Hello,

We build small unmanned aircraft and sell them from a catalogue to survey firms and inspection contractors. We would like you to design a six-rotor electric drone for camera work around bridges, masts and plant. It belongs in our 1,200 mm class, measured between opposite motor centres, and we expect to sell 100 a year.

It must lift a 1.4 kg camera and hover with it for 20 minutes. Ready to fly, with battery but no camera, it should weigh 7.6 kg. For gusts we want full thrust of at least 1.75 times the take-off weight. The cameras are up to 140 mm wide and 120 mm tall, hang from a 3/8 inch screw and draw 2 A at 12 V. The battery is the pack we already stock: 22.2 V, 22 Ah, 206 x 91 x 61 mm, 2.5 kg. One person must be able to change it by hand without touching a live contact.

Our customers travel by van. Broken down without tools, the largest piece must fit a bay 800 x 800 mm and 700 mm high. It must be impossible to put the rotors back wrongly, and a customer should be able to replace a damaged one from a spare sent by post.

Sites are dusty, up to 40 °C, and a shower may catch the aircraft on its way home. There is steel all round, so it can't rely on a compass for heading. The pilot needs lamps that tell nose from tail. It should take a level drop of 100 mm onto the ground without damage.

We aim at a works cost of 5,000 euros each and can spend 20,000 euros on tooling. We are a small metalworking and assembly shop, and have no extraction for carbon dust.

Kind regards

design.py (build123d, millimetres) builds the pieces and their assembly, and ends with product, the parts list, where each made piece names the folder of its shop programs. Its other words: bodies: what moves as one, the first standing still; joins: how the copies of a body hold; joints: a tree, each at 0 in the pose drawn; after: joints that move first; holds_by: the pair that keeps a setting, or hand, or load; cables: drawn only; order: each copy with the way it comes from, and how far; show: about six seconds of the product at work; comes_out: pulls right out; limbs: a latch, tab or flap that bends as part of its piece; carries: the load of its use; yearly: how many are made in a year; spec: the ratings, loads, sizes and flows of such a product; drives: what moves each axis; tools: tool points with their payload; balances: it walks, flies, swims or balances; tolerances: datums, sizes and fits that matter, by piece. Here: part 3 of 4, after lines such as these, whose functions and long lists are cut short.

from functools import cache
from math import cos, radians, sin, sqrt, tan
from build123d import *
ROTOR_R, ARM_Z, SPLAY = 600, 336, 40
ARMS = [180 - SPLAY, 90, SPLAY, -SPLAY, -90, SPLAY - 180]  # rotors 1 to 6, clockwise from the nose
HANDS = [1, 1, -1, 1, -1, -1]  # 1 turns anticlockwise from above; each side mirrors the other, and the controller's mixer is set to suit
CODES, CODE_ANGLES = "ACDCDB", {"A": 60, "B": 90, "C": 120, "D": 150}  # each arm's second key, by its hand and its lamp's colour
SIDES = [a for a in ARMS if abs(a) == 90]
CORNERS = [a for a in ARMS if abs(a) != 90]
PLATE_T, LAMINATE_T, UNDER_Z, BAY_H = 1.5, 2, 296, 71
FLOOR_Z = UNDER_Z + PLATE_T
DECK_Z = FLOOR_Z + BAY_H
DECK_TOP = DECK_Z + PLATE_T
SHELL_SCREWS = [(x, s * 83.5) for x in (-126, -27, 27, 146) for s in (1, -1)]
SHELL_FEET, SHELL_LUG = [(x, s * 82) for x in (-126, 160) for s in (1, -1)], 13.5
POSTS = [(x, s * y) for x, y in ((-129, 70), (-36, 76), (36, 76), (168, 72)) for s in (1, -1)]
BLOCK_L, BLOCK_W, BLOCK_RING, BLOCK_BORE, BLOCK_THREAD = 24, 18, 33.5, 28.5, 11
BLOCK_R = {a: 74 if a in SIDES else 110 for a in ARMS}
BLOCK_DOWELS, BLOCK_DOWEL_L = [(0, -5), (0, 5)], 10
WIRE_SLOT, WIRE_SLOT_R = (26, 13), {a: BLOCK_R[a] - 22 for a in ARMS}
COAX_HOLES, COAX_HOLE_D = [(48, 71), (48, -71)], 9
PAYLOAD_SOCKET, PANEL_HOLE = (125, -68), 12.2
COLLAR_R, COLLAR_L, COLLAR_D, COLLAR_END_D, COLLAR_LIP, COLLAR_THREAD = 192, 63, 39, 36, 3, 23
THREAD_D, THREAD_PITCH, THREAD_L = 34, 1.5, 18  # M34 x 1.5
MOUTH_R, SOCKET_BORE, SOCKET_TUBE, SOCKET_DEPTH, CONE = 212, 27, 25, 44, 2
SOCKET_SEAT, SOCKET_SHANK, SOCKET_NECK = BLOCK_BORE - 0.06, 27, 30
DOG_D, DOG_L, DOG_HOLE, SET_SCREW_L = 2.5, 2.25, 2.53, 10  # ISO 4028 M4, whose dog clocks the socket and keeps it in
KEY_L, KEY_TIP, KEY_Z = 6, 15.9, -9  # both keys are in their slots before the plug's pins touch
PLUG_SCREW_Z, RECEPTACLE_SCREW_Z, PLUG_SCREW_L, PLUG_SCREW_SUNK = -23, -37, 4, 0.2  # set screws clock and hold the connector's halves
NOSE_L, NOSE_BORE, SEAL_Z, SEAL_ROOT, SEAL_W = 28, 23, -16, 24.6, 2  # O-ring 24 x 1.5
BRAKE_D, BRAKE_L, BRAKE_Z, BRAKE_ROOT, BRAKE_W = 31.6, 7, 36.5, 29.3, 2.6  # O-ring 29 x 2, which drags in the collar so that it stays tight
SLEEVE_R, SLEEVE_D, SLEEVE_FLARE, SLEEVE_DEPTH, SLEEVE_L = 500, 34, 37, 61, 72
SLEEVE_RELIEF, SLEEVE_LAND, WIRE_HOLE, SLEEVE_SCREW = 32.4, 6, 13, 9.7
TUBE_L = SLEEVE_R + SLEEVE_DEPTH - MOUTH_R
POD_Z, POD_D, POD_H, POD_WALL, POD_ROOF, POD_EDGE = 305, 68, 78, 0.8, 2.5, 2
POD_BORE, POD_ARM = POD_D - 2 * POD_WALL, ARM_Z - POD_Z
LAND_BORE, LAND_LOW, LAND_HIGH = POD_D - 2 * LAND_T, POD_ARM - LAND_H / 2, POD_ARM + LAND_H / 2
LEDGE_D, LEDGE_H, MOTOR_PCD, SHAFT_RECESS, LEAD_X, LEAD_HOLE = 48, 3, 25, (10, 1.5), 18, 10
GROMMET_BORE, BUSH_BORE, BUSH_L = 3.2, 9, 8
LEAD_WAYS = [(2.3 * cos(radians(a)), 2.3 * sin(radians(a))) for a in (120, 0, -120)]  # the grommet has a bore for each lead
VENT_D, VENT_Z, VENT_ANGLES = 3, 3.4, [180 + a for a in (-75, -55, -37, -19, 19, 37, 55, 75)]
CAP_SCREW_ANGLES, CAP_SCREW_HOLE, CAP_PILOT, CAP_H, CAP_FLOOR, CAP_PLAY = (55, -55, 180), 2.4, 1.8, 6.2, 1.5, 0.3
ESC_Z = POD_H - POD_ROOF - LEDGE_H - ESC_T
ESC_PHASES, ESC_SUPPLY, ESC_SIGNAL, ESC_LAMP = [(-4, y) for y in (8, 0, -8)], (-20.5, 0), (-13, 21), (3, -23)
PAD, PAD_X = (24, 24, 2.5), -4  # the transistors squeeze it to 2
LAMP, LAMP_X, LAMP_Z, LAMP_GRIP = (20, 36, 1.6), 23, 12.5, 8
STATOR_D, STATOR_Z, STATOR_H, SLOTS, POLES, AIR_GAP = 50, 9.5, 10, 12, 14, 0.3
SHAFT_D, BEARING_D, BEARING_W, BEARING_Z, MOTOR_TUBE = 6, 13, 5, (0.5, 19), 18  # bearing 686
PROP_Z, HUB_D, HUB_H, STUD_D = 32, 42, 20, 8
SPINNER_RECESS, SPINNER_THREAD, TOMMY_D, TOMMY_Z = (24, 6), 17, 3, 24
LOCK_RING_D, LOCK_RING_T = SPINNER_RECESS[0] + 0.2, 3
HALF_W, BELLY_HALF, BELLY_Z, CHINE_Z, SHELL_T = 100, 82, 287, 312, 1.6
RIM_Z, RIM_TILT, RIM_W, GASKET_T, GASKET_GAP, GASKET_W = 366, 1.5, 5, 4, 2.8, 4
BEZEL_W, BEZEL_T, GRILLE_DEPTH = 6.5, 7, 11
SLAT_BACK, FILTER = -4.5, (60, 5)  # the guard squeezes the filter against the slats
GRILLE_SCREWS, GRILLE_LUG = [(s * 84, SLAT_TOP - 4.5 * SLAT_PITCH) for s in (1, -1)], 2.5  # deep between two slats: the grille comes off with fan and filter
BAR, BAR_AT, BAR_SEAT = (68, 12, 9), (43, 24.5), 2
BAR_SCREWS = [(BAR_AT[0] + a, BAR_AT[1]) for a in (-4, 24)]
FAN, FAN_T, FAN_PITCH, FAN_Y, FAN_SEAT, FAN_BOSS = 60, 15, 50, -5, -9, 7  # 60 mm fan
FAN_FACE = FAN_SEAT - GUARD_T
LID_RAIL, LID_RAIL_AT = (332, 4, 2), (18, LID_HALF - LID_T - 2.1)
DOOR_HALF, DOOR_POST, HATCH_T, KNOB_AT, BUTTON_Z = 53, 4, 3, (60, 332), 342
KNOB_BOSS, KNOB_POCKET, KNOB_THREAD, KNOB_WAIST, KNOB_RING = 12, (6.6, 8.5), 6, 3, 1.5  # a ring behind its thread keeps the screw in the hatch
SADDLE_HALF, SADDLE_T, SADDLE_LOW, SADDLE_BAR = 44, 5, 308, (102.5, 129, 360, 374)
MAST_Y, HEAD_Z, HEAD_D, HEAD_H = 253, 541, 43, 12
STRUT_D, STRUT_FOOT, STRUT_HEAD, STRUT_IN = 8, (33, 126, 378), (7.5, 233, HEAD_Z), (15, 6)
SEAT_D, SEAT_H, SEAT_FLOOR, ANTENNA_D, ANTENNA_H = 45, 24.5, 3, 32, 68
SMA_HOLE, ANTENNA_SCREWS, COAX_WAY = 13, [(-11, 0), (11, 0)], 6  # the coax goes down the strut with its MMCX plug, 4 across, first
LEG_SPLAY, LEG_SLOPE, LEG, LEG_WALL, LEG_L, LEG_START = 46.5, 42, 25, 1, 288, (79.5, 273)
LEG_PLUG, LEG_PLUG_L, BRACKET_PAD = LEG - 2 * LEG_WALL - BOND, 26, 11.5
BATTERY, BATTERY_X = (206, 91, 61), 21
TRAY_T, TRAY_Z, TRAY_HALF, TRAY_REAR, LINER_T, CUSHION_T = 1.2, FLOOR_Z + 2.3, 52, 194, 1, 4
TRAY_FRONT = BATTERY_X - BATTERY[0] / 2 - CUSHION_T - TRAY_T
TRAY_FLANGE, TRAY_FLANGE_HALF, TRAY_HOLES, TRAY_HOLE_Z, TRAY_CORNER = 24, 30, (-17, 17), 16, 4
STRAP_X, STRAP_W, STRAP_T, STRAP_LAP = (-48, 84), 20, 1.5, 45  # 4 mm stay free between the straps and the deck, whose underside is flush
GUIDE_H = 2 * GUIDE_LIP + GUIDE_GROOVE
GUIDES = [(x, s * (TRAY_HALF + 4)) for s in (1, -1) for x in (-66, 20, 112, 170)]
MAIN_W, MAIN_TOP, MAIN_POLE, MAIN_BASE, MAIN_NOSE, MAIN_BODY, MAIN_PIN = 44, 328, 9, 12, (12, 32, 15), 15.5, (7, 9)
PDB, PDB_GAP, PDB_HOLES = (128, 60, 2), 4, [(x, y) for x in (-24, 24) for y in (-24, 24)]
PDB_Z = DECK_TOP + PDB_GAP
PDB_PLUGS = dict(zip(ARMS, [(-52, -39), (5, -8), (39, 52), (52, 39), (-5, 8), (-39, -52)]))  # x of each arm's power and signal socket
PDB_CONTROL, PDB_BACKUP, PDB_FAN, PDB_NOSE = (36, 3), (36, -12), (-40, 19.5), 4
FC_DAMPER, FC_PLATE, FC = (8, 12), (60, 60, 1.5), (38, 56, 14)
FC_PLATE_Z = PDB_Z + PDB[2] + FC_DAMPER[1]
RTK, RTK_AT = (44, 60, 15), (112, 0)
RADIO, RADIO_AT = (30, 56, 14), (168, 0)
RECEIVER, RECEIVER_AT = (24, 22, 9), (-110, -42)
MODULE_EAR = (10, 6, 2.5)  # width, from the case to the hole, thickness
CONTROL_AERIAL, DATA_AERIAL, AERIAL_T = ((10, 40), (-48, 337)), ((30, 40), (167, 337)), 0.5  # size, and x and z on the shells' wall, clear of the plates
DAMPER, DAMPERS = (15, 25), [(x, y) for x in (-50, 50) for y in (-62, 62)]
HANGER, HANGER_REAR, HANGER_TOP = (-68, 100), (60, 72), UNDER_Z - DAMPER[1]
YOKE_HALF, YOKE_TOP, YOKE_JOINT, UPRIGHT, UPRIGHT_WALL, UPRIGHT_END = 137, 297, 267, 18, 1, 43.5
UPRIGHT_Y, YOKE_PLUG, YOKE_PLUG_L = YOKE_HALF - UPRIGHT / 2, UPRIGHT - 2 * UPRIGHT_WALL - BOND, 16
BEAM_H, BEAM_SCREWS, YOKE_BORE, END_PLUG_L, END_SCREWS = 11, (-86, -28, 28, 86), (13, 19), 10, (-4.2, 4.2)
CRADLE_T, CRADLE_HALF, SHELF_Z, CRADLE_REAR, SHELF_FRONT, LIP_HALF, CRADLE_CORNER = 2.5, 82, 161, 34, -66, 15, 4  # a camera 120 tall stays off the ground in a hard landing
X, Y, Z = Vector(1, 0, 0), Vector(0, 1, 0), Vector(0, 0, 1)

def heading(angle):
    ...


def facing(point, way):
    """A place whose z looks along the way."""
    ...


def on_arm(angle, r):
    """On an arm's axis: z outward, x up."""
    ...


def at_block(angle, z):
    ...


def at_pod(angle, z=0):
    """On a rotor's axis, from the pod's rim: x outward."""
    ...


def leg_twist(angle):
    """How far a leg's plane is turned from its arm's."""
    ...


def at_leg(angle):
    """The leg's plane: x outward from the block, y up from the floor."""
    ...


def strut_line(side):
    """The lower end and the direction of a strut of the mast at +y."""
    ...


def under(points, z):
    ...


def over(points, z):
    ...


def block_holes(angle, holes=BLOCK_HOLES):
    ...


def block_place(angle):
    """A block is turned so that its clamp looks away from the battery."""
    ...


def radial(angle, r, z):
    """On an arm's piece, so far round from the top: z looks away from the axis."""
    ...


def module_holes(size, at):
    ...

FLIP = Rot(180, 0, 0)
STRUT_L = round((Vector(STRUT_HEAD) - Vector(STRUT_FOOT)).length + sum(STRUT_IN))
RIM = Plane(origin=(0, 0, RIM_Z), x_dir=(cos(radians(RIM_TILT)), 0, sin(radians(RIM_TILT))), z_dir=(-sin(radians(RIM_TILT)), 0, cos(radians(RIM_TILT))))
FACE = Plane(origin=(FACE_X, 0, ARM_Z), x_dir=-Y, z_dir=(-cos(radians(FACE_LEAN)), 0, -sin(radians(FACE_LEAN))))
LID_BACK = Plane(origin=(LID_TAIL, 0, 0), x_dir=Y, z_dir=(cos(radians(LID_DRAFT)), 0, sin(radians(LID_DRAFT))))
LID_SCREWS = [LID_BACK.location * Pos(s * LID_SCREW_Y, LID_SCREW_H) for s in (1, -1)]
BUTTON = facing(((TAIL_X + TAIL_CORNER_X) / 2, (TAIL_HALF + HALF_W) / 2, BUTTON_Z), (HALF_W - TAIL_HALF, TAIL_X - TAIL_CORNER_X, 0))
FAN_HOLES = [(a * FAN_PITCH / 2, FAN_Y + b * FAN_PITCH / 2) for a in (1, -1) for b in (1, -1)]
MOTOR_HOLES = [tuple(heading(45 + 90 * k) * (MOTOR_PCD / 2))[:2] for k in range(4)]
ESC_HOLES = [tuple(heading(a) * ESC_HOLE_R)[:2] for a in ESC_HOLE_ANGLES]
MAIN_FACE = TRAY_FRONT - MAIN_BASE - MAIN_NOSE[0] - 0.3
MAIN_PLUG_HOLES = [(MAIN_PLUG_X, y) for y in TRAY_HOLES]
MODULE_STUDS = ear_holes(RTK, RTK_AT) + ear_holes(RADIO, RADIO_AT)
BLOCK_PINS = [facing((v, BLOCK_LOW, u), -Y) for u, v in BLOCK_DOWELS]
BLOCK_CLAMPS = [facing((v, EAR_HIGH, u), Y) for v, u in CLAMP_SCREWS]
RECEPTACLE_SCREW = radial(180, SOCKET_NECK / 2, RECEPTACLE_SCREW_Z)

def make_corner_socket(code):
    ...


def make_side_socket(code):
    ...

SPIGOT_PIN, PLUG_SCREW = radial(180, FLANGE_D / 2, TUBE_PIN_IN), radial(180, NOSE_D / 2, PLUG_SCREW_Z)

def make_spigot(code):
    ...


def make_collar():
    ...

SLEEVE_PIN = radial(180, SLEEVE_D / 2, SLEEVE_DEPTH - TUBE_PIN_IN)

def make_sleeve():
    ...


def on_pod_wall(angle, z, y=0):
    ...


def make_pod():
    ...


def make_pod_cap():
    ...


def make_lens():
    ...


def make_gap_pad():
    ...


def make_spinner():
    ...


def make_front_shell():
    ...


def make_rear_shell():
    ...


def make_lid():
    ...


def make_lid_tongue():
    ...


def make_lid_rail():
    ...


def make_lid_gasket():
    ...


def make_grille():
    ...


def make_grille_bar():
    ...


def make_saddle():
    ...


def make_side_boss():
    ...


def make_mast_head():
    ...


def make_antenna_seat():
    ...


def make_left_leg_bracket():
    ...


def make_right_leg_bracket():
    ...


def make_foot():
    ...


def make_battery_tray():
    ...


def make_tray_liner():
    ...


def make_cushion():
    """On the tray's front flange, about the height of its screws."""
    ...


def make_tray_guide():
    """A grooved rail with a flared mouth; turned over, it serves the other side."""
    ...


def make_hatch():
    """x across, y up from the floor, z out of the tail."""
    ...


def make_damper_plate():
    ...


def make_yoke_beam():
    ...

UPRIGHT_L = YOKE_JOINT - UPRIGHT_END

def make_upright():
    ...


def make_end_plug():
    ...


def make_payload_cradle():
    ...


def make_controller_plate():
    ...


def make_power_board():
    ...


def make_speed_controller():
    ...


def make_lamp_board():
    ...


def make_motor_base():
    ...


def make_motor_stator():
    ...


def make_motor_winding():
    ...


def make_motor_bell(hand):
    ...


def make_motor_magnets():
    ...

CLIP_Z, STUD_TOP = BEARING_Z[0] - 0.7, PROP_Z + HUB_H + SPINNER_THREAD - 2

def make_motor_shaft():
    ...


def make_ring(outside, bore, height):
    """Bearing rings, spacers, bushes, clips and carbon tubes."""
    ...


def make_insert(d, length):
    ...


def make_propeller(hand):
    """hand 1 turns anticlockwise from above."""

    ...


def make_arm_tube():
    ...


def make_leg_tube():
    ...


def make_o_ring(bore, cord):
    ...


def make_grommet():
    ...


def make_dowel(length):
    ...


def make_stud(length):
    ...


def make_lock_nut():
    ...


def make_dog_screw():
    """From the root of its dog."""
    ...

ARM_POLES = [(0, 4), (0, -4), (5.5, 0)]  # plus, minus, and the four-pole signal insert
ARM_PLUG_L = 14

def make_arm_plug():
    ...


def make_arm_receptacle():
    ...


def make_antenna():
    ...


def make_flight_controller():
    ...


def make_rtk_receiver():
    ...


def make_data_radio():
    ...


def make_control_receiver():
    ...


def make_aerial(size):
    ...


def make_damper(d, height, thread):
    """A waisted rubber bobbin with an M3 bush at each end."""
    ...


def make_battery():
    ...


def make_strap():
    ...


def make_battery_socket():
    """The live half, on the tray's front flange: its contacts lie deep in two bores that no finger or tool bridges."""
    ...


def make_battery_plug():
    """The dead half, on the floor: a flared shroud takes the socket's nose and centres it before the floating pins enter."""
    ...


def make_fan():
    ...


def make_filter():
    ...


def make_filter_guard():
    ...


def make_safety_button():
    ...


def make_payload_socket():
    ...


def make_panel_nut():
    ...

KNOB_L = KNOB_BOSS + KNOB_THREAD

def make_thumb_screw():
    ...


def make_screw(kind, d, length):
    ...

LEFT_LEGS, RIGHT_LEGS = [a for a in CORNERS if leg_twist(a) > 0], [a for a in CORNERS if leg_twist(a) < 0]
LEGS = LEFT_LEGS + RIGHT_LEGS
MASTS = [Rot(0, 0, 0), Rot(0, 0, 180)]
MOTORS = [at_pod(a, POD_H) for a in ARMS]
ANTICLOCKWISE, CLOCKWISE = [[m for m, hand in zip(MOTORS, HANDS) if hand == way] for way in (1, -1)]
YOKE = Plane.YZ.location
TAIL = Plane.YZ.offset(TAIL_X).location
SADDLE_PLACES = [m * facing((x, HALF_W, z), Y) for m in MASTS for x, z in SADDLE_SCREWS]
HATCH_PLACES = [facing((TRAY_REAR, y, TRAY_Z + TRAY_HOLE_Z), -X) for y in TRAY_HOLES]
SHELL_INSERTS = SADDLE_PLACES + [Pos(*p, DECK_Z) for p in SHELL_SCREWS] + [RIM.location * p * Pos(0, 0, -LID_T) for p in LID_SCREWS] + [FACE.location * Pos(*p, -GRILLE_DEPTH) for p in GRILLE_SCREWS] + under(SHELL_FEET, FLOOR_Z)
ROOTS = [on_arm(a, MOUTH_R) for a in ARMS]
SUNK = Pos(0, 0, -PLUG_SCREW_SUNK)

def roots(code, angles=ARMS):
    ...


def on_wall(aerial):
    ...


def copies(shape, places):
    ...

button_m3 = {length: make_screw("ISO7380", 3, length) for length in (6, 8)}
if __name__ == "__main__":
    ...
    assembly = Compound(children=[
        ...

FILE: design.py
        *copies(make_dowel(BLOCK_DOWEL_L), [block_place(a) * p * Pos(0, 0, -BLOCK_DOWEL_L / 2) for a in ARMS for p in BLOCK_PINS]),  # Block dowel
        *copies(make_corner_socket("A"), roots("A", CORNERS)),  # Corner socket A
        *copies(make_corner_socket("B"), roots("B", CORNERS)),  # Corner socket B
        *copies(make_corner_socket("C"), roots("C", CORNERS)),  # Corner socket C
        *copies(make_corner_socket("D"), roots("D", CORNERS)),  # Corner socket D
        *copies(make_side_socket("C"), roots("C", SIDES)),  # Side socket C
        *copies(make_side_socket("D"), roots("D", SIDES)),  # Side socket D
        *copies(make_arm_receptacle(), [on_arm(a, MOUTH_R - SOCKET_DEPTH) for a in ARMS]),  # Arm receptacle
        *copies(make_spigot("A"), roots("A")),  # Spigot A
        *copies(make_spigot("B"), roots("B")),  # Spigot B
        *copies(make_spigot("C"), roots("C")),  # Spigot C
        *copies(make_spigot("D"), roots("D")),  # Spigot D
        *copies(make_dowel(KEY_L), [root * radial(a, KEY_TIP - KEY_L, KEY_Z) for root, code in zip(ROOTS, CODES) for a in (0, CODE_ANGLES[code])]),  # Key pin
        *copies(make_dowel(KEY_L), [on_arm(a, r) * pin * FLIP for a in ARMS for r, pin in ((MOUTH_R, SPIGOT_PIN), (SLEEVE_R, SLEEVE_PIN))]),  # Tube pin
        *copies(make_o_ring(29, 2), [on_arm(a, MOUTH_R + BRAKE_Z) for a in ARMS]),  # Collar O-ring
        *copies(make_o_ring(24, 1.5), [on_arm(a, MOUTH_R + SEAL_Z) for a in ARMS]),  # Spigot O-ring
        *copies(make_arm_plug(), [on_arm(a, MOUTH_R - NOSE_L) for a in ARMS]),  # Arm plug
        *copies(make_collar(), [on_arm(a, COLLAR_R) for a in ARMS]),  # Collar
        *copies(make_arm_tube(), ROOTS),  # Arm tube
        *copies(make_sleeve(), [on_arm(a, SLEEVE_R) for a in ARMS]),  # Sleeve
        *copies(make_ring(WIRE_HOLE + 0.4, BUSH_BORE, BUSH_L), [on_arm(a, SLEEVE_R + SLEEVE_DEPTH) for a in ARMS]),  # Cable bush
        *copies(make_pod(), [at_pod(a) for a in ARMS]),  # Pod
        *copies(make_pod_cap(), [at_pod(a) for a in ARMS]),  # Pod cap
        *copies(make_lens(), [at_pod(a) for a in (ARMS[0], ARMS[5])]),  # Red lens
        *copies(make_lens(), [at_pod(a) for a in ARMS[1:5]]),  # Green lens
        *copies(make_lamp_board(), [at_pod(a, LAMP_Z + LAMP[1] / 2) * Plane.YZ.offset(LAMP_X).location for a in ARMS]),  # Lamp board
        *copies(make_speed_controller(), [at_pod(a, ESC_Z) for a in ARMS]),  # Speed controller
        *copies(make_gap_pad(), [m * Pos(PAD_X, 0, -POD_ROOF - PAD[2]) for m in MOTORS]),  # Gap pad
        *copies(make_grommet(), [m * Pos(LEAD_X, 0) for m in MOTORS]),  # Grommet
        *copies(make_motor_base(), MOTORS),  # Motor base
        *copies(make_motor_stator(), MOTORS),  # Motor stator
        *copies(make_motor_winding(), MOTORS),  # Motor winding
        *copies(make_ring(BEARING_D, 8.4, BEARING_W), [m * Pos(0, 0, z) for m in MOTORS for z in BEARING_Z]),  # Bearing outer ring
        *copies(make_ring(8.2, SHAFT_D, BEARING_W), [m * Pos(0, 0, z) for m in MOTORS for z in BEARING_Z]),  # Bearing inner ring
        *copies(make_motor_bell(1), ANTICLOCKWISE),  # Right-hand motor bell
        *copies(make_motor_bell(-1), CLOCKWISE),  # Left-hand motor bell
        *copies(make_motor_magnets(), MOTORS),  # Motor magnets
        *copies(make_motor_shaft(), ANTICLOCKWISE),  # Right-hand motor shaft
        *copies(make_motor_shaft(), CLOCKWISE),  # Left-hand motor shaft
        *copies(make_ring(8.2, 5, 0.7), [m * Pos(0, 0, CLIP_Z) for m in MOTORS]),  # Shaft clip
        *copies(make_propeller(1), [m * Pos(0, 0, PROP_Z) for m in ANTICLOCKWISE]),  # Anticlockwise propeller
        *copies(make_propeller(-1), [m * Pos(0, 0, PROP_Z) for m in CLOCKWISE]),  # Clockwise propeller
        *copies(make_spinner(), [m * Pos(0, 0, PROP_Z + HUB_H) for m in ANTICLOCKWISE]),  # Right-hand spinner
        *copies(make_spinner(), [m * Pos(0, 0, PROP_Z + HUB_H) for m in CLOCKWISE]),  # Left-hand spinner
        *copies(make_ring(LOCK_RING_D, STUD_D, LOCK_RING_T), [m * Pos(0, 0, PROP_Z + HUB_H + SPINNER_RECESS[1] - LOCK_RING_T) for m in MOTORS]),  # Lock ring
        make_front_shell(),  # Front shell-1
        make_rear_shell(),  # Rear shell-1
        RIM.location * make_lid(),  # Lid-1
        RIM.location * make_lid_tongue(),  # Lid tongue-1
        *copies(make_lid_rail(), [RIM.location * Pos(LID_RAIL_AT[0], s * LID_RAIL_AT[1]) for s in (1, -1)]),  # Lid rail
        *copies(make_lid_gasket(), [RIM.location * Pos(0, 0, -GASKET_GAP), RIM.location * Pos(0, 0, GASKET_T - GASKET_GAP) * FLIP]),  # Lid gasket
        FACE.location * make_grille(),  # Grille-1
        FACE.location * Pos(*BAR_AT, BAR_SEAT) * make_grille_bar(),  # Grille bar-1
        FACE.location * Pos(0, FAN_Y, FAN_SEAT) * make_filter(),  # Filter-1
        FACE.location * Pos(0, FAN_Y, FAN_SEAT) * make_filter_guard(),  # Filter guard-1
        FACE.location * Pos(0, FAN_Y, FAN_FACE) * make_fan(),  # Fan-1
        BUTTON * make_safety_button(),  # Safety button-1
        Pos(*PAYLOAD_SOCKET, UNDER_Z) * FLIP * make_payload_socket(),  # Payload socket-1
        *copies(make_panel_nut(), [BUTTON * Pos(0, 0, -SHELL_T), Pos(*PAYLOAD_SOCKET, FLOOR_Z) * FLIP]),  # Panel nut
        *copies(make_saddle(), MASTS),  # Saddle
        *copies(make_side_boss(), [on_arm(a, HALF_W + 2) for a in SIDES]),  # Side boss
        *copies(make_ring(STRUT_D, STRUT_D - 2, STRUT_L), [m * facing(*strut_line(s)) for m in MASTS for s in (1, -1)]),  # Strut
        *copies(make_mast_head(), [m * Pos(0, MAST_Y, HEAD_Z) for m in MASTS]),  # Mast head

        *copies(make_antenna_seat(), [m * Pos(0, MAST_Y, HEAD_Z + HEAD_H) for m in MASTS]),  # Antenna seat
        *copies(make_antenna(), [m * Pos(0, MAST_Y, HEAD_Z + HEAD_H + SEAT_FLOOR) for m in MASTS]),  # Antenna
        *copies(make_left_leg_bracket(), [at_leg(a) for a in LEFT_LEGS]),  # Left leg bracket
        *copies(make_right_leg_bracket(), [at_leg(a) for a in RIGHT_LEGS]),  # Right leg bracket
        *copies(make_leg_tube(), [at_leg(a) * Plane(origin=LEG_START, x_dir=Z, z_dir=heading(-LEG_SLOPE)).location for a in LEGS]),  # Leg tube
        *copies(make_foot(), [at_leg(a) for a in LEGS]),  # Foot
        *copies(make_tray_guide(), over([(0, 0)], FLOOR_Z + GUIDE_H / 2) + under([(0, 0)], FLOOR_Z + GUIDE_H / 2)),  # Tray guide
        Pos(0, 0, TRAY_Z) * make_battery_tray(),  # Battery tray-1
        Pos(0, 0, TRAY_Z + TRAY_T) * make_tray_liner(),  # Tray liner-1
        Pos(TRAY_FRONT + TRAY_T, 0, TRAY_Z + TRAY_HOLE_Z) * YOKE * make_cushion(),  # Cushion-1
        Pos(BATTERY_X, 0, TRAY_Z + TRAY_T + LINER_T) * make_battery(),  # Battery-1
        *copies(make_strap(), [Pos(x, 0, TRAY_Z) for x in STRAP_X]),  # Battery strap
        Pos(TRAY_FRONT, 0, TRAY_Z + TRAY_HOLE_Z) * make_battery_socket(),  # Battery socket-1
        Pos(MAIN_FACE, 0, FLOOR_Z) * make_battery_plug(),  # Battery plug-1
        TAIL * make_hatch(),  # Hatch-1
        TAIL * Pos(*KNOB_AT, KNOB_BOSS) * make_thumb_screw(),  # Thumb screw-1
        TAIL * Pos(*KNOB_AT, KNOB_RING / 2) * make_o_ring(KNOB_WAIST, KNOB_RING),  # Retaining ring-1
        Pos(0, 0, PDB_Z) * make_power_board(),  # Power board-1
        *copies(make_ring(7, 3, PDB_GAP), over(PDB_HOLES, DECK_TOP)),  # Board spacer
        *copies(make_damper(*FC_DAMPER, 5), over(PDB_HOLES, PDB_Z + PDB[2])),  # Controller damper
        Pos(0, 0, FC_PLATE_Z) * make_controller_plate(),  # Controller plate-1
        Pos(0, 0, FC_PLATE_Z + FC_PLATE[2]) * make_flight_controller(),  # Flight controller-1
        Pos(*RTK_AT, DECK_TOP) * make_rtk_receiver(),  # RTK receiver-1
        Pos(*RADIO_AT, DECK_TOP) * make_data_radio(),  # Data radio-1
        Pos(*RECEIVER_AT, DECK_TOP) * make_control_receiver(),  # Control receiver-1
        on_wall(CONTROL_AERIAL) * make_aerial(CONTROL_AERIAL[0]),  # Control aerial-1
        on_wall(DATA_AERIAL) * make_aerial(DATA_AERIAL[0]),  # Data aerial-1
        *copies(make_damper(*DAMPER, 7), over(DAMPERS, HANGER_TOP)),  # Payload damper
        Pos(0, 0, HANGER_TOP - LAMINATE_T) * make_damper_plate(),  # Damper plate-1
        YOKE * make_yoke_beam(),  # Yoke beam-1
        *copies(make_upright(), [Pos(0, s * UPRIGHT_Y, UPRIGHT_END) for s in (1, -1)]),  # Upright
        *copies(make_end_plug(), [Pos(0, s * UPRIGHT_Y, UPRIGHT_END) for s in (1, -1)]),  # End plug
        make_payload_cradle(),  # Payload cradle-1
        *copies(make_insert(3, 4), SHELL_INSERTS + HATCH_PLACES),  # Insert M3
        TAIL * Pos(*KNOB_AT) * make_insert(4, 6),  # Insert M4-1
        *copies(button_m3[6], over(SHELL_SCREWS, DECK_TOP) + under(SHELL_FEET, UNDER_Z)),  # Shell screw
        *copies(button_m3[8], under(POSTS, UNDER_Z)),  # Post screw
        *copies(make_screw("ISO4762", 4, 20), under([h for a in LEGS for h in block_holes(a)], UNDER_Z - BRACKET_PAD)),  # Leg screw
        *copies(make_screw("ISO7380", 4, 8), under([h for a in SIDES for h in block_holes(a)], UNDER_Z)),  # Block screw
        *copies(button_m3[8], over([h for a in ARMS for h in block_holes(a)] + POSTS, DECK_TOP)),  # Deck screw
        *copies(make_dog_screw(), [at_block(a, ARM_Z + SOCKET_SEAT / 2) for a in ARMS]),  # Socket set screw
        *copies(make_screw("ISO4762", 3, 16), [block_place(a) * p for a in ARMS for p in BLOCK_CLAMPS]),  # Clamp screw
        *copies(make_screw("ISO4026", 3, PLUG_SCREW_L), [root * p * SUNK for root in ROOTS for p in (RECEPTACLE_SCREW, PLUG_SCREW)]),  # Connector screw
        *copies(button_m3[8], under(GUIDES + MAIN_PLUG_HOLES, UNDER_Z)),  # Floor screw
        *copies(button_m3[8], over(DAMPERS, FLOOR_Z) + under(DAMPERS, HANGER_TOP - LAMINATE_T)),  # Damper screw
        *copies(button_m3[8], under([(0, y) for y in BEAM_SCREWS], HANGER_TOP - LAMINATE_T)),  # Beam screw
        *copies(button_m3[8], under([(0, s * UPRIGHT_Y + y) for s in (1, -1) for y in END_SCREWS], UPRIGHT_END - CRADLE_T)),  # Cradle screw
        *copies(button_m3[8], [p * Pos(0, 0, SADDLE_T - 1.5) for p in SADDLE_PLACES]),  # Saddle screw
        *copies(make_screw("ISO4762", 2.5, 16), [m * Pos(x, MAST_Y + y, HEAD_Z + 3) * FLIP for m in MASTS for x, y in ANTENNA_SCREWS]),  # Antenna screw
        *copies(button_m3[8], under(module_holes(RECEIVER, RECEIVER_AT), DECK_Z)),  # Module screw
        *copies(make_stud(12), over(PDB_HOLES, DECK_Z)),  # Board stud
        *copies(make_stud(10), over(MODULE_STUDS, DECK_Z)),  # Module stud
        *copies(make_lock_nut(), over(MODULE_STUDS, DECK_TOP + MODULE_EAR[2])),  # Module nut
        *copies(button_m3[6], under(module_holes(FC, (0, 0)), FC_PLATE_Z) + over(PDB_HOLES, FC_PLATE_Z + FC_PLATE[2])),  # Controller screw
        *copies(button_m3[6], [facing((TRAY_FRONT + TRAY_T, y, TRAY_Z + TRAY_HOLE_Z), X) for y in TRAY_HOLES] + [p * Pos(0, 0, TRAY_T) for p in HATCH_PLACES]),  # Tray screw
        *copies(button_m3[6], [RIM.location * p * Pos(0, 0, 0.15) for p in LID_SCREWS]),  # Lid screw
        *copies(button_m3[8], [at_pod(a, POD_ARM + s * SLEEVE_SCREW) * facing((-LAND_BORE / 2, 0, 0), X) for a in ARMS for s in (1, -1)]),  # Sleeve screw
        *copies(make_screw("ISO10642", 3, 8), [m * p for m in MOTORS for p in under(MOTOR_HOLES, 0.05 - POD_ROOF)]),  # Motor screw
        *copies(make_screw("ISO7380", 2.5, 6), [at_pod(a) * p for a in ARMS for p in under(ESC_HOLES, ESC_Z)]),  # Speed controller screw
        *copies(make_screw("TAPPING", 2.2, 9.5), [at_pod(a) * on_pod_wall(b, VENT_Z) for a in ARMS for b in CAP_SCREW_ANGLES]),  # Cap screw
        *copies(make_screw("TAPPING", 2.9, 25), [FACE.location * p for p in under(FAN_HOLES, FAN_FACE - FAN_T)]),  # Fan screw
        *copies(make_screw("TAPPING", 2.9, 13), [FACE.location * p for p in under(BAR_SCREWS, SLAT_BACK)]),  # Bar screw
        *copies(button_m3[6], [FACE.location * p for p in over(GRILLE_SCREWS, GRILLE_LUG - GRILLE_DEPTH)]),  # Grille screw
    ])


# ---- The product
def names(piece, first, last=None):
    """Copies first to last of a piece; or all of so many."""
    return [f"{piece}-{k}" for k in (range(1, first + 1) if last is None else range(first, last + 1))]


def share(piece, n, each):
    """The copies of a piece that belong to the nth arm, mast or leg."""
    return names(piece, (n - 1) * each + 1, n * each)


def made(folder, material, finish, **more):
    return {"folder": folder, "material": material, "finish": finish, **more}


def bought(name, material, finish, grams, **more):
    return {"bought": name, "material": material, "finish": finish, "grams": grams, **more}


def thread(d, pitch, start, end, male=False):
    return {"male": male, "d": d, "pitch": pitch, "from": list(start), "to": list(end)}


def base_threads(size):
    return [thread(3, 0.5, (*p, 0), (*p, 7)) for p in module_holes(size, (0, 0))]


def damper_threads(height, depth):
    return [thread(3, 0.5, (0, 0, 0), (0, 0, depth)), thread(3, 0.5, (0, 0, height), (0, 0, height - depth))]


def put(what, way=None, travel=40):
    step = {"put": [what] if isinstance(what, str) else what}
    return step if way is None else {**step, "from": list(way), "travel": travel}


def lens_of(n):
    return {1: "Red lens-1", 6: "Red lens-2"}.get(n, f"Green lens-{n - 1}")


def handed(n, piece, words=("Right-hand", "Left-hand")):
    """Rotor n's copy of a piece that suits its way of turning."""
    hand = HANDS[n - 1]
    return f"{words[hand < 0]} {piece}-{HANDS[:n].count(hand)}"


def propeller_of(n):
    return handed(n, "propeller", ("Anticlockwise", "Clockwise"))


def socket_of(n):
    return f"{'Side' if ARMS[n - 1] in SIDES else 'Corner'} socket {CODES[n - 1]}-1"


def spigot_of(n):
    return f"Spigot {CODES[n - 1]}-{CODES[:n].count(CODES[n - 1])}"


def stator_of(n):
    return [f"Motor base-{n}", f"Motor stator-{n}", f"Motor winding-{n}", *share("Bearing outer ring", n, 2)]


def rotor_of(n):
    return [handed(n, "motor bell"), f"Motor magnets-{n}", handed(n, "motor shaft"), f"Shaft clip-{n}", *share("Bearing inner ring", n, 2)]


BRACKETS = names("Left leg bracket", 2) + names("Right leg bracket", 2)
ALU, LAMINATE = "aluminium 6061-T6", "phenolic laminate"
BLACK, ORANGE, CARBON = "#2b2c30 anodised aluminium", "#f07a1e paint", "#232423 plastic"
BLACK_PLASTIC = "#27282b plastic"
MOTOR = "brushless outrunner motor 5010, 12N14P, 260 rpm/V, 22.2 V 600 W, 30 A peak, with M8 propeller adapter handed to suit"
ARM_CONNECTOR = "keyed round connector with floating contacts, 2 x 40 A + 4 signal poles"
MAIN_CONNECTOR = "shrouded anti-spark drawer connector with floating contacts, 2 x 150 A"
STUD_THREAD = thread(STUD_D, 1.25, (0, 0, STUD_TOP), (0, 0, PROP_Z + HUB_H - 2), True)
COLLAR_THREADS = [thread(THREAD_D, THREAD_PITCH, (0, 0, 0), (0, 0, COLLAR_THREAD))]
SOCKET_THREADS = [thread(THREAD_D, THREAD_PITCH, (0, 0, 0), (0, 0, -THREAD_L), True)]

PIECES = {
    "Lower plate": made("lower_plate", ALU, BLACK),
    "Floor film": made("floor_film", "PET", BLACK_PLASTIC),
    "Deck": made("deck", ALU, BLACK),
    "Side wall": made("side_wall", LAMINATE, CARBON),
    "Post": made("post", ALU, BLACK),
    "Arm block": made("arm_block", "aluminium 7075-T6", BLACK),
    **{f"Corner socket {code}": made(f"corner_socket_{code.lower()}", ALU, BLACK, threads=SOCKET_THREADS) for code in "ABCD"},
    **{f"Side socket {code}": made(f"side_socket_{code.lower()}", ALU, BLACK, threads=SOCKET_THREADS) for code in "CD"},
    **{f"Spigot {code}": made(f"spigot_{code.lower()}", ALU, BLACK) for code in "ABCD"},
    "Collar": made("collar", ALU, BLACK, threads=COLLAR_THREADS),
    "Sleeve": made("sleeve", ALU, BLACK),
    "Pod": made("pod", ALU, BLACK),
    "Pod cap": made("pod_cap", "PA6", BLACK_PLASTIC),
    "Red lens": made("lens", "PC", "#d0262c plastic"),
    "Green lens": made("lens", "PC", "#7ed636 plastic"),
    "Lamp board": made("lamp_board", "FR4", "white plastic"),
    "Speed controller": made("speed_controller", "FR4", "green plastic"),
    "Gap pad": made("gap_pad", "silicone", "grey rubber"),
    "Right-hand spinner": made("right_hand_spinner", ALU, "polished aluminium"),  # tightened to 3 N m by a hardened bar, and locked by the nylon ring
    "Left-hand spinner": made("left_hand_spinner", ALU, "polished aluminium"),
    "Front shell": made("front_shell", "PA12", ORANGE),
    "Rear shell": made("rear_shell", "PA12", ORANGE),
    "Lid": made("lid", "ABS", "#3c3d42 paint"),
    "Lid tongue": made("lid_tongue", "PA12", BLACK_PLASTIC),
    "Lid rail": made("lid_rail", "ABS", BLACK_PLASTIC),
    "Lid gasket": made("lid_gasket", "foam", "black rubber"),
    "Grille": made("grille", "PA12", BLACK_PLASTIC),
    "Grille bar": made("grille_bar", "PA12", ORANGE),
    "Saddle": made("saddle", "PA12", BLACK_PLASTIC),
    "Side boss": made("side_boss", "PA12", ORANGE),
    "Mast head": made("mast_head", "PA12", BLACK_PLASTIC),
    "Antenna seat": made("antenna_seat", "PA6", "#f07a1e plastic"),
    "Left leg bracket": made("left_leg_bracket", "aluminium 7075-T6", BLACK),
    "Right leg bracket": made("right_leg_bracket", "aluminium 7075-T6", BLACK),
    "Foot": made("foot", "PA6-GF30", BLACK_PLASTIC),
    "Tray guide": made("tray_guide", "acetal (POM)", "black plastic"),
    "Battery tray": made("battery_tray", "aluminium 5052-H32", BLACK),
    "Tray liner": made("tray_liner", "rubber EPDM", "black rubber"),
    "Cushion": made("cushion", "rubber EPDM", "black rubber"),
    "Hatch": made("hatch", "PA12", BLACK_PLASTIC),
    "Power board": made("power_board", "FR4", "green plastic"),
    "Controller plate": made("controller_plate", LAMINATE, CARBON),
    "Damper plate": made("damper_plate", LAMINATE, CARBON),
    "Yoke beam": made("yoke_beam", ALU, BLACK),
    "End plug": made("end_plug", ALU, BLACK),
    "Payload cradle": made("payload_cradle", "aluminium 5052-H32", BLACK),
    "Motor base": bought(MOTOR, "aluminium", "aluminium", 19, threads=[thread(3, 0.5, (*p, 0), (*p, 5.5)) for p in MOTOR_HOLES]),
    "Motor stator": bought(MOTOR, "steel", "steel", 50),
    "Motor winding": bought(MOTOR, "copper", "copper", 26),
    "Bearing outer ring": bought(MOTOR, "steel", "steel", 1.8),
    "Bearing inner ring": bought(MOTOR, "steel", "steel", 0.9),
    "Right-hand motor bell": bought(MOTOR, "aluminium", "polished aluminium", 31),
    "Left-hand motor bell": bought(MOTOR, "aluminium", "polished aluminium", 31),
    "Motor magnets": bought(MOTOR, "neodymium", "steel", 18),
    "Right-hand motor shaft": bought(MOTOR, "titanium", "steel", 12, threads=[STUD_THREAD]),
    "Left-hand motor shaft": bought(MOTOR, "titanium", "steel", 12, threads=[{**STUD_THREAD, "left": True}]),
    "Shaft clip": bought(MOTOR, "steel", "blackened steel", 0.15),
    "Anticlockwise propeller": bought("carbon propeller 18.5 x 9 in, anticlockwise, bore 8", "carbon fibre", "#4a4b4a plastic", 33),
    "Clockwise propeller": bought("carbon propeller 18.5 x 9 in, clockwise, bore 8", "carbon fibre", "#4a4b4a plastic", 33),
    "Arm tube": bought(f"roll-wrapped carbon tube 25 x 23, cut to {TUBE_L} and notched", "carbon fibre", CARBON, 41),
    "Leg tube": bought("square carbon tube 25 x 25 x 1, cut to 288", "carbon fibre", CARBON, 42),
    "Upright": bought(f"square carbon tube 18 x 18 x 1, cut to {UPRIGHT_L}", "carbon fibre", "#2b2c30 paint", 24),
    "Strut": bought(f"carbon tube 8 x 6, cut to {STRUT_L}", "carbon fibre", CARBON, 7),
    **{name: {"bought": f"ISO2338 3x{length}", "material": "stainless steel"} for name, length in (("Key pin", KEY_L), ("Tube pin", KEY_L), ("Block dowel", BLOCK_DOWEL_L))},
    "Lock ring": bought(f"nylon locking ring for M8, {LOCK_RING_D} x {LOCK_RING_T}", "PA6", "white plastic", 1.4),  # its bore of 7.2 is drawn as the stud forms it
    "Collar O-ring": {"bought": "ORING 29x2"},
    "Spigot O-ring": {"bought": "ORING 24x1.5"},
    "Retaining ring": {"bought": "ORING 3x1.5"},
    "Grommet": bought("sealing grommet for three 3.2 leads, for a 10 hole in 2.5 plate", "rubber", "black rubber", 0.4),
    "Cable bush": bought("slit rubber cable bush for a 13 hole, bore 9, 8 long", "rubber", "black rubber", 1),
    "Arm lead trim": bought("rubber edge trim for 1.5 mm plate, cut to 67", "rubber", "black rubber", 0.4),
    "Main lead trim": bought("rubber edge trim for 1.5 mm plate, cut to 102", "rubber", "black rubber", 0.6),
    "Coax trim": bought("slit rubber grommet for a 9 hole in 1.5 plate", "rubber", "black rubber", 0.2),
    "Arm plug": bought(f"{ARM_CONNECTOR}, plug", "PA6", "yellow plastic", 7),
    "Arm receptacle": bought(f"{ARM_CONNECTOR}, receptacle", "PA6", "yellow plastic", 8),
    "Antenna": bought("helical GNSS antenna 32 x 68, 50 ohm SMA", "ASA", "#303136 plastic", 25, threads=[thread(2.5, 0.45, (*p, 0), (*p, 6)) for p in ANTENNA_SCREWS]),
    "Flight controller": bought("flight controller 5 V 2 W, two IMUs, barometer and compass", "ABS", "grey plastic", 42, threads=base_threads(FC)),
    "RTK receiver": bought("dual-antenna RTK receiver 5 V 1 W, MMCX sockets", "aluminium", "aluminium", 45),
    "Data radio": bought("data radio 433 MHz 5 V 1 W, MMCX socket", "ABS", "blue plastic", 25),
    "Control receiver": bought("control receiver 2.4 GHz 5 V 0.3 W, U.FL socket", "ABS", "black plastic", 6, threads=base_threads(RECEIVER)),
    "Control aerial": bought("self-adhesive film antenna 2.4 GHz, 10 x 40, with coax", "PET", "black plastic", 1),
    "Data aerial": bought("self-adhesive film antenna 433 MHz, 30 x 40, with coax", "PET", "black plastic", 2),
    "Controller damper": bought("silicone vibration mount 8 x 12, M3 both ends", "silicone", "blue rubber", 1.5, threads=damper_threads(FC_DAMPER[1], 5)),
    "Payload damper": bought("silicone vibration mount 15 x 25, M3 both ends", "silicone", "black rubber", 6, threads=damper_threads(DAMPER[1], 7)),
    "Board spacer": bought("threaded nylon spacer M3, 7 x 4", "PA6", "white plastic", 0.2, threads=[thread(3, 0.5, (0, 0, 0), (0, 0, PDB_GAP))]),
    "Battery": bought("lithium polymer battery 6S 22.2 V 22 Ah 25C with protection board and thermistor", "lithium polymer", "#3a3f4a plastic", 2490),
    "Battery strap": bought("hook-and-loop battery strap 20 x 1.5", "fabric", "red fabric", 5),
    "Battery plug": bought(f"{MAIN_CONNECTOR}, plug", "PA6", "yellow plastic", 22, threads=[thread(3, 0.5, (-MAIN_BODY / 2, y, 0), (-MAIN_BODY / 2, y, 8)) for y in TRAY_HOLES]),
    "Battery socket": bought(f"{MAIN_CONNECTOR}, socket", "PA6", "yellow plastic", 24, threads=[thread(3, 0.5, (0, y, 0), (-7, y, 0)) for y in TRAY_HOLES]),
    "Fan": bought("fan 60 x 60 x 15, 12 V 1.5 W", "PBT", "black plastic", 30),
    "Filter": bought("open-cell filter foam for a 60 mm fan, 5 thick", "foam", "black rubber", 1),
    "Filter guard": bought("moulded filter guard 60 x 60 x 3, holes 50 apart", "ABS", "black plastic", 4),
    "Safety button": bought("lit push button switch M12, 5 V, with nut", "PA6", "red plastic", 4, threads=[thread(12, 0.75, (0, 0, 0), (0, 0, -10), True)]),
    "Payload socket": bought("keyed panel socket M12, 2 poles, 12 V 2 A", "PA6", "black plastic", 3, threads=[thread(12, 0.75, (0, 0, 0), (0, 0, -10), True)]),
    "Panel nut": bought("panel nut M12 x 0.75", "brass", "steel", 1, threads=[thread(12, 0.75, (0, 0, 0), (0, 0, -2))]),
    "Thumb screw": bought(f"captive knurled thumb screw M4 x {KNOB_L}", "aluminium", BLACK, 3, threads=[thread(4, 0.7, (0, 0, -KNOB_BOSS), (0, 0, -KNOB_L), True)]),
    "Socket set screw": bought(f"ISO 4028 dog point set screw M4 x {SET_SCREW_L}", "stainless steel", "blackened steel", 0.7, threads=[thread(4, 0.7, (0, 0, SET_SCREW_L - DOG_L), (0, 0, 0), True)]),
    "Board stud": {"bought": "STUD M3x12", "material": "stainless steel"},
    "Module stud": {"bought": "STUD M3x10", "material": "stainless steel"},
    "Module nut": {"bought": "ISO10511 M3", "material": "stainless steel"},
    "Insert M3": {"bought": "INSERT M3x4"},
    "Insert M4": {"bought": "INSERT M4x6"},
    # Machine screws go in with medium threadlocker, which is not drawn
    **{f"{name} screw": {"bought": size, "material": "stainless steel", "finish": "blackened steel"} for size, uses in {
        "ISO4762 M4x20": ["Leg"], "ISO4762 M3x16": ["Clamp"], "ISO4762 M2.5x16": ["Antenna"], "ISO7380 M4x8": ["Block"],
        "ISO7380 M3x8": ["Post", "Deck", "Floor", "Damper", "Beam", "Cradle", "Saddle", "Module", "Sleeve"], "ISO7380 M3x6": ["Shell", "Controller", "Tray", "Lid", "Grille"], "ISO7380 M2.5x6": ["Speed controller"], "ISO10642 M3x8": ["Motor"],
        "ISO4026 M3x4": ["Connector"], "TAPPING 2.2x9.5": ["Cap"], "TAPPING 2.9x25": ["Fan"], "TAPPING 2.9x13": ["Bar"]}.items() for name in uses},
}

JOINS = [[piece, "Lid-1", "glue"] for piece in ("Lid tongue-1", *names("Lid rail", 2))] + [["Tray liner-1", "Battery tray-1", "glue"]]
JOINS += [[gasket, f"{end} shell-1", "glue"] for gasket in names("Lid gasket", 2) for end in ("Front", "Rear")]
JOINS += [["Insert M4-1", "Rear shell-1", "press"]]  # all inserts are knurled and melted in, not pressed cold
HATCH_INSERTS = names("Insert M3", len(SHELL_INSERTS) + 1, len(SHELL_INSERTS) + len(HATCH_PLACES))
JOINS += [[f"Insert M3-{k}", "Rear shell-1" if p.position.X > 0 else "Front shell-1", "press"] for k, p in enumerate(SHELL_INSERTS, 1)] + [[insert, "Hatch-1", "press"] for insert in HATCH_INSERTS]
JOINS += [[strap, "Battery-1", "tie"] for strap in names("Battery strap", 2)]  # the straps close by hook and loop
JOINS += [[piece, "Lower plate-1", "glue"] for piece in (*names("Side wall", 2), "Floor film-1")] + [["Cushion-1", "Battery tray-1", "glue"]]
JOINS += [["Hatch-1", "Rear shell-1", "snap"]]
JOINS += [["Control aerial-1", "Front shell-1", "glue"], ["Data aerial-1", "Rear shell-1", "glue"]]
JOINS += [[stud, "Deck-1", "press"] for stud in names("Board stud", 4) + names("Module stud", 4)]
for n in range(1, 7):
    JOINS += [[f"{a}-{n}", f"{b}-{n}", how] for a, b, how in (("Arm tube", "Sleeve", "glue"), ("Lamp board", "Pod cap", "glue"), ("Cable bush", "Sleeve", "press"), ("Grommet", "Pod", "press"))]
    JOINS += [[pin, spigot_of(n), "press"] for pin in (*share("Key pin", n, 2), f"Tube pin-{2 * n - 1}")] + [[f"Tube pin-{2 * n}", f"Sleeve-{n}", "press"], [f"Arm tube-{n}", spigot_of(n), "glue"]]
    JOINS += [[dowel, f"Arm block-{n}", "press"] for dowel in share("Block dowel", n, 2)] + [[socket_of(n), f"Arm block-{n}", "clamp"]]
    JOINS += [[f"Gap pad-{n}", f"Pod-{n}", "glue"]]  # it only clings by its own tack, and peels off
    JOINS += [[lens_of(n), f"Pod-{n}", "glue"], [f"Lock ring-{n}", handed(n, "spinner"), "press"]]
for n, bracket in enumerate(BRACKETS, 1):
    JOINS += [[f"Leg tube-{n}", bracket, "glue"], [f"Leg tube-{n}", f"Foot-{n}", "glue"]]
for n in (1, 2):
    JOINS += [[strut, f"{end}-{n}", "glue"] for strut in share("Strut", n, 2) for end in ("Saddle", "Mast head")] + [[f"Side boss-{n}", f"Saddle-{n}", "glue"]]
    JOINS += [[f"Upright-{n}", end, "glue"] for end in ("Yoke beam-1", f"End plug-{n}")]


# ---- Order of assembly
def arm_steps(n, angle):
    out, motor = heading(angle), stator_of(n) + rotor_of(n)
    cap_screws = [put(screw, heading(angle + b), 12) for screw, b in zip(share("Cap screw", n, len(CAP_SCREW_ANGLES)), CAP_SCREW_ANGLES)]
    keys = [put(key, Plane(ROOTS[n - 1] * radial(a, 0, 0)).z_dir, 12) for key, a in zip(share("Key pin", n, 2), (0, CODE_ANGLES[CODES[n - 1]]))]
    # The O-rings are greased and stretched into their grooves, not opened, and the sleeve is bedded on the pod in sealant
    # The plug comes with its leads, whose XT30 and GH ends pass the sleeve's bare 13 hole and are plugged in before bush and cap go on
    return [{"group": f"cap {n}", "steps": [put(f"Pod cap-{n}"), put(f"Lamp board-{n}", Z)]},
            {"group": f"spigot {n}", "steps": [put(spigot_of(n)), *keys, put(f"Tube pin-{2 * n - 1}", -Z, 12), {"put": [f"Spigot O-ring-{n}", f"Collar O-ring-{n}"], "in_place": "opened"}]},
            {"group": f"arm {n}", "steps": [put(f"Pod-{n}"), put(f"Grommet-{n}", Z, 12), put(motor, Z, 20), put(share("Motor screw", n, 4), -Z, 90), put(f"Gap pad-{n}", -Z, 90), put(f"Speed controller-{n}", -Z, 90),
                                            put(share("Speed controller screw", n, 3), -Z, 90), put(f"Sleeve-{n}", -out, 20), put(share("Sleeve screw", n, 2), out, 90), put(f"Tube pin-{2 * n}", -Z, 12),
                                            put(f"Arm tube-{n}", -out, 70), put(f"Collar-{n}", -out, 70), put(f"@spigot {n}", -out, 70), put(f"Arm plug-{n}", -out), put(f"Connector screw-{2 * n}", -Z, 12),
                                            {"put": [f"Cable bush-{n}"], "path": [list(out * 22), list(-Z * 50)]}, put(lens_of(n), out, 15), put(f"@cap {n}", -Z, 60), *cap_screws]},
            put(f"@arm {n}", out, 60)]  # the arm is pushed in, and its collar is then screwed home


def block_steps(n, angle):
    inward = -Y if angle > 0 else Y
    return [{"group": f"block {n}", "steps": [put(f"Arm block-{n}"), put(share("Block dowel", n, 2), -Z, 12)]}, {"put": [f"@block {n}"], "path": [list(Z * 8), list(inward * 4), list(Z * 90)]}]


def socket_steps(n, angle):
    out = heading(angle)
    return [{"group": f"socket {n}", "steps": [put(socket_of(n)), put(f"Arm receptacle-{n}", out, 60), put(f"Connector screw-{2 * n - 1}", -Z, 12)]}, put(f"@socket {n}", out, 160)]


def mast_steps(n):
    side = 1 if n == 1 else -1
    first, second = (Vector(side * w.X, side * w.Y, w.Z) for _, w in map(strut_line, (1, -1)))
    return [{"group": f"mast {n}", "steps": [put(f"Saddle-{n}"), put(f"Strut-{2 * n - 1}", first), put(f"Mast head-{n}", first), put(f"Strut-{2 * n}", second, STRUT_L + 20), put(f"Antenna seat-{n}", Z), put(f"Antenna-{n}", Z), put(share("Antenna screw", n, 2), -Z, 25)]},
            put(f"@mast {n}", Y * side), put(share("Saddle screw", n, 4), Y * side, 15), put(f"Side boss-{n}", Y * side)]


def leg_steps(n, angle):
    down = heading(angle + leg_twist(angle)) * cos(radians(LEG_SLOPE)) - Z * sin(radians(LEG_SLOPE))
    return [{"group": f"leg {n}", "steps": [put(BRACKETS[n - 1]), put(f"Leg tube-{n}", down), put(f"Foot-{n}", down)]}, put(f"@leg {n}", -Z), put(share("Leg screw", n, 4), -Z, 25)]


def shell_inserts(shell):
    return [put(f"Insert M3-{k}", Plane(p).z_dir, 10) for k, p in enumerate(SHELL_INSERTS, 1) if (p.position.X > 0) == (shell == "rear")]


NOSE, BACK, BUTTON_WAY = FACE.z_dir, Plane(RIM.location * LID_BACK.location).z_dir, Plane(BUTTON).z_dir
ORDER = [  # each lead is laid and plugged in with the piece that it ends at, which the steps don't list
    put("Lower plate-1"), put([*names("Side wall", 2), "Floor film-1"], Z), put("Payload socket-1", -Z), put("Panel nut-2", Z),
    {"group": "grille", "steps": [put("Grille-1"), put("Grille bar-1", NOSE), put(names("Bar screw", 2), -NOSE), put("Filter-1", -NOSE), put("Filter guard-1", -NOSE, 20), put("Fan-1", -NOSE, 20), put(names("Fan screw", 4), -NOSE, 30)]},
    {"group": "nose", "steps": [put("Front shell-1"), *shell_inserts("front"), put("Control aerial-1", Y)]},
    {"group": "tail", "steps": [put("Rear shell-1"), *shell_inserts("rear"), put("Data aerial-1", Y), put("Insert M4-1", X, 10), put("Safety button-1", BUTTON_WAY), put("Panel nut-1", -BUTTON_WAY, 16)]},
    put("@nose", -X, 160), put("@tail", X, 200), put(names("Shell screw", 9, 12), -Z),
    put(names("Post", 8), Z, 90), put(names("Post screw", 8), -Z),
    put(names("Tray guide", 2) + ["Battery plug-1"], Z, 90), put(names("Floor screw", 10), -Z),
    put(names("Payload damper", 4), -Z), put(names("Damper screw", 4), Z, 90),
    *[step for n, a in enumerate(ARMS, 1) for step in block_steps(n, a)], put(names("Block screw", 8), -Z),
    *[step for n, a in enumerate(LEGS, 1) for step in leg_steps(n, a)],
    *mast_steps(1), *mast_steps(2),
    *[step for n, a in enumerate(ARMS, 1) for step in socket_steps(n, a)],
    put(names("Socket set screw", 6), Z), put(names("Clamp screw", 12), Z),
    {"group": "controller", "steps": [put("Controller plate-1"), put("Flight controller-1", Z), put(names("Controller screw", 2), -Z)]},
    {"group": "deck", "steps": [put("Deck-1"), put(names("Board stud", 4) + names("Module stud", 4), -Z, 15), put([*names("Arm lead trim", 6), "Main lead trim-1", *names("Coax trim", 2)], Z, 12),
                                put(names("Board spacer", 4), Z), put("Power board-1", Z), put(names("Controller damper", 4), Z), put("@controller", Z), put(names("Controller screw", 3, 6), Z),
                                put(["RTK receiver-1", "Data radio-1", "Control receiver-1"], Z), put(names("Module nut", 4), Z), put(names("Module screw", 2), -Z)]},
    put("@deck", Z, 60), put(names("Deck screw", 32) + names("Shell screw", 8), Z),
    {"group": "yoke", "steps": [put("Yoke beam-1"), put("Damper plate-1", -Z), put(names("Beam screw", 4), -Z), put(names("Upright", 2), -Z), put(names("End plug", 2), -Z)]},
    put("@yoke", -Z), put(names("Damper screw", 5, 8), -Z), put("Payload cradle-1", -Z), put(names("Cradle screw", 4), -Z, 15),
    *[step for n, a in enumerate(ARMS, 1) for step in arm_steps(n, a)],
    {"group": "hatch", "steps": [put("Hatch-1"), put(HATCH_INSERTS, -X, 10), put("Thumb screw-1", X, 25), put("Retaining ring-1", -X, 15)]},
    {"group": "tray", "steps": [put("Battery tray-1"), put("Battery socket-1", -X), put(names("Tray screw", 2), X, 15), put("@hatch", X), put(names("Tray screw", 3, 4), -X, 15), put("Tray liner-1", Z), put("Cushion-1", X, 15), put("Battery-1", Z), {"put": names("Battery strap", 2), "in_place": "tied"}]},
    put("@tray", X, 340),  # the drawer is pushed in, and its screw is then turned home
    put("@grille", NOSE), put(names("Grille screw", 2), NOSE, 25),
    put(names("Lid gasket", 2), Z, 15),
    {"group": "lid", "steps": [put("Lid-1"), put(["Lid tongue-1", *names("Lid rail", 2)], -Z)]},
    {"put": ["@lid"], "path": [list(RIM.x_dir * 7), [0, 0, 70]]}, put(names("Lid screw", 2), BACK, 15),  # the heads are drawn 0.15 off the lid, whose formed sheet varies by as much
    *[{"group": f"spinner {n}", "steps": [put(handed(n, "spinner")), put(f"Lock ring-{n}", -Z, 12)]} for n in range(1, 7)],
    put([propeller_of(n) for n in range(1, 7)], Z, 50), *[put(f"@spinner {n}", Z) for n in range(1, 7)],
]


# ---- Electrics
# 22.2 V: battery, drawer connector (150 A), 8 AWG pair, lugs bolted to the power board's M6 and M5 terminals (160 A each), shunt; 53 A in hover, 150 A for seconds.
#   Drawing the tray isolates everything; the half that stays live is the socket.
# 22.2 V to each pod: 30 A fuse, XT30, 14 AWG pair, arm connector, XT30 on the speed controller; 9 A in hover, 25 A peak; three 14 AWG phase leads with bullet plugs to the motor, 13 and 25 A.
#   At 260 rpm/V the peak is full throttle on 22 V. On a fresh pack or a blocked rotor the controller holds 25 A by its own shunt, and it throttles back by its thermistor.
# 5 V, twice 1 A: two fused regulators on the power board feed the flight controller by two leads; it feeds control receiver, button and RTK receiver, and through that the radio.
# 12 V, 1 A, fused: fan and the six lamps, 0.5 A in all, by the arms' four-core leads, which also carry each throttle signal.
# 12 V, 2 A, from a regulator and fuses of its own: the payload's socket in the belly, by a five-pole plug that fits no arm's socket.
# The motors have no encoder or brake: each controller reads the idle phase and brakes electrically.
# Heading comes from the two satellite antennas, not from the compass. Each radio link has a coax to a film aerial on the plastic shell, beyond the plates' edges.
# Stop: at the safety button or the transmitter's kill switch, the flight controller takes all six throttle signals away.
# The leads' plugs, lugs, sleeves, ties and service loops are not drawn
POWER_D, SIGNAL_D, PHASE_D, MAIN_D, COAX_D, AERIAL_D, LEAD_D, BULLET_L = 3.2, 2.6, 3.2, 6, 2.5, 1.2, 2, 9
RED, DARK = "red rubber", "black rubber"


def way(place, *points, body="airframe"):
    return [[body, list((place * Pos(p)).position), list((place * Pos(Vector(p) + Vector(d).normalized())).position - (place * Pos(p)).position)] for p, d in points]


def cable(d, finish, *ways):
    return {"d": d, "finish": finish, "through": [point for w in ways for point in w]}

def arm_cables(n, angle):
    arm, pod, here, side, body = Rot(0, 0, angle), at_pod(angle), Pos(), 1 if angle > 0 else -1, f"arm {n}"
    slot, inner, wall = WIRE_SLOT_R[angle], BLOCK_R[angle] - BLOCK_L / 2, -POD_D / 2
    power_x, signal_x = PDB_PLUGS[angle]
    lanes = (-7.5, -2.5, 7) if (signal_x - power_x) * side < 0 else (7.5, 2.5, -7)
    ends = [power_x + side * 2.5 * lanes[0] / -7.5, power_x - side * 2.5 * lanes[0] / -7.5, signal_x]
    bore = [(-2.2, -1.5), (2.2, -1.5), (0, 2.5)]
    sockets = [(ESC_SUPPLY[0], -2.5, ESC_Z - 10), (ESC_SUPPLY[0], 2.5, ESC_Z - 10), (*ESC_SIGNAL, ESC_Z - 4)]
    cables = []
    for d, finish, (up, across), lane, end, (y, z), socket in zip((POWER_D, POWER_D, SIGNAL_D), (RED, DARK, "grey rubber"), ARM_POLES, lanes, ends, bore, sockets):
        cables.append(cable(d, finish, way(arm, ((MOUTH_R - SOCKET_DEPTH, -across, ARM_Z + up), -X), ((inner + 1, lane, ARM_Z), -X), ((slot, lane, ARM_Z + inner + 1 - slot), Z), ((slot, lane, DECK_Z - 1), Z)),
                            way(here, ((end, side * (PDB[1] / 2 - PDB_NOSE * (d == POWER_D)), PDB_Z + PDB[2] + 2.6), -Y * side))))
        cables.append(cable(d, finish, way(arm, ((MOUTH_R - NOSE_L + ARM_PLUG_L, -across, ARM_Z + up), X), ((SLEEVE_R, y, ARM_Z + z), X), body=body), way(pod, ((wall, y, POD_ARM + z), X), (socket, Z), body=body)))
    for (x, y), hole in zip(ESC_PHASES, LEAD_WAYS):
        lead = Vector(LEAD_X, 0) + Vector(hole)
        cables.append(cable(PHASE_D, "yellow rubber", way(pod, (lead + Z * (POD_H + STATOR_Z - 2), -Z), (lead + Z * (ESC_Z - 9), -Z), (((lead.X + x) / 2, (lead.Y + y) / 2, ESC_Z - 21), Vector(x, y) - lead), ((x, y, ESC_Z - BULLET_L), Z), body=body)))
    return cables + [cable(LEAD_D, "grey rubber", way(pod, ((*ESC_LAMP, ESC_Z - 4), -Z), ((ESC_LAMP[0] - 2, -10, POD_ARM + 10), (0, 1, -1)), ((LAMP_X, 0, POD_ARM), X), body=body))]


def coax(side):
    start, up = strut_line(1)
    mast = [((2, MAST_Y - 4, HEAD_Z + 8), (0.3, -1, 0)), (start + up * (STRUT_L - 1), -up), (start - up * 40, -up), ((COAX_HOLES[0][0] - 3, 83, ARM_Z - 9), (0.3, -1, 0)), ((*COAX_HOLES[0], ARM_Z + 4), Z), ((*COAX_HOLES[0], DECK_TOP), Z),
            ((62, 66, DECK_TOP + 13), (1, -0.6, 0)), ((76, 40, DECK_TOP + 12), (0.2, -1, 0)), ((RTK_AT[0] - RTK[0] / 2 + 3, 22, DECK_TOP + RTK[2] / 2), X)]
    return cable(COAX_D, "brown plastic", way(Pos(), *[[(v.X, side * v.Y, v.Z) for v in map(Vector, point)] for point in mast]))
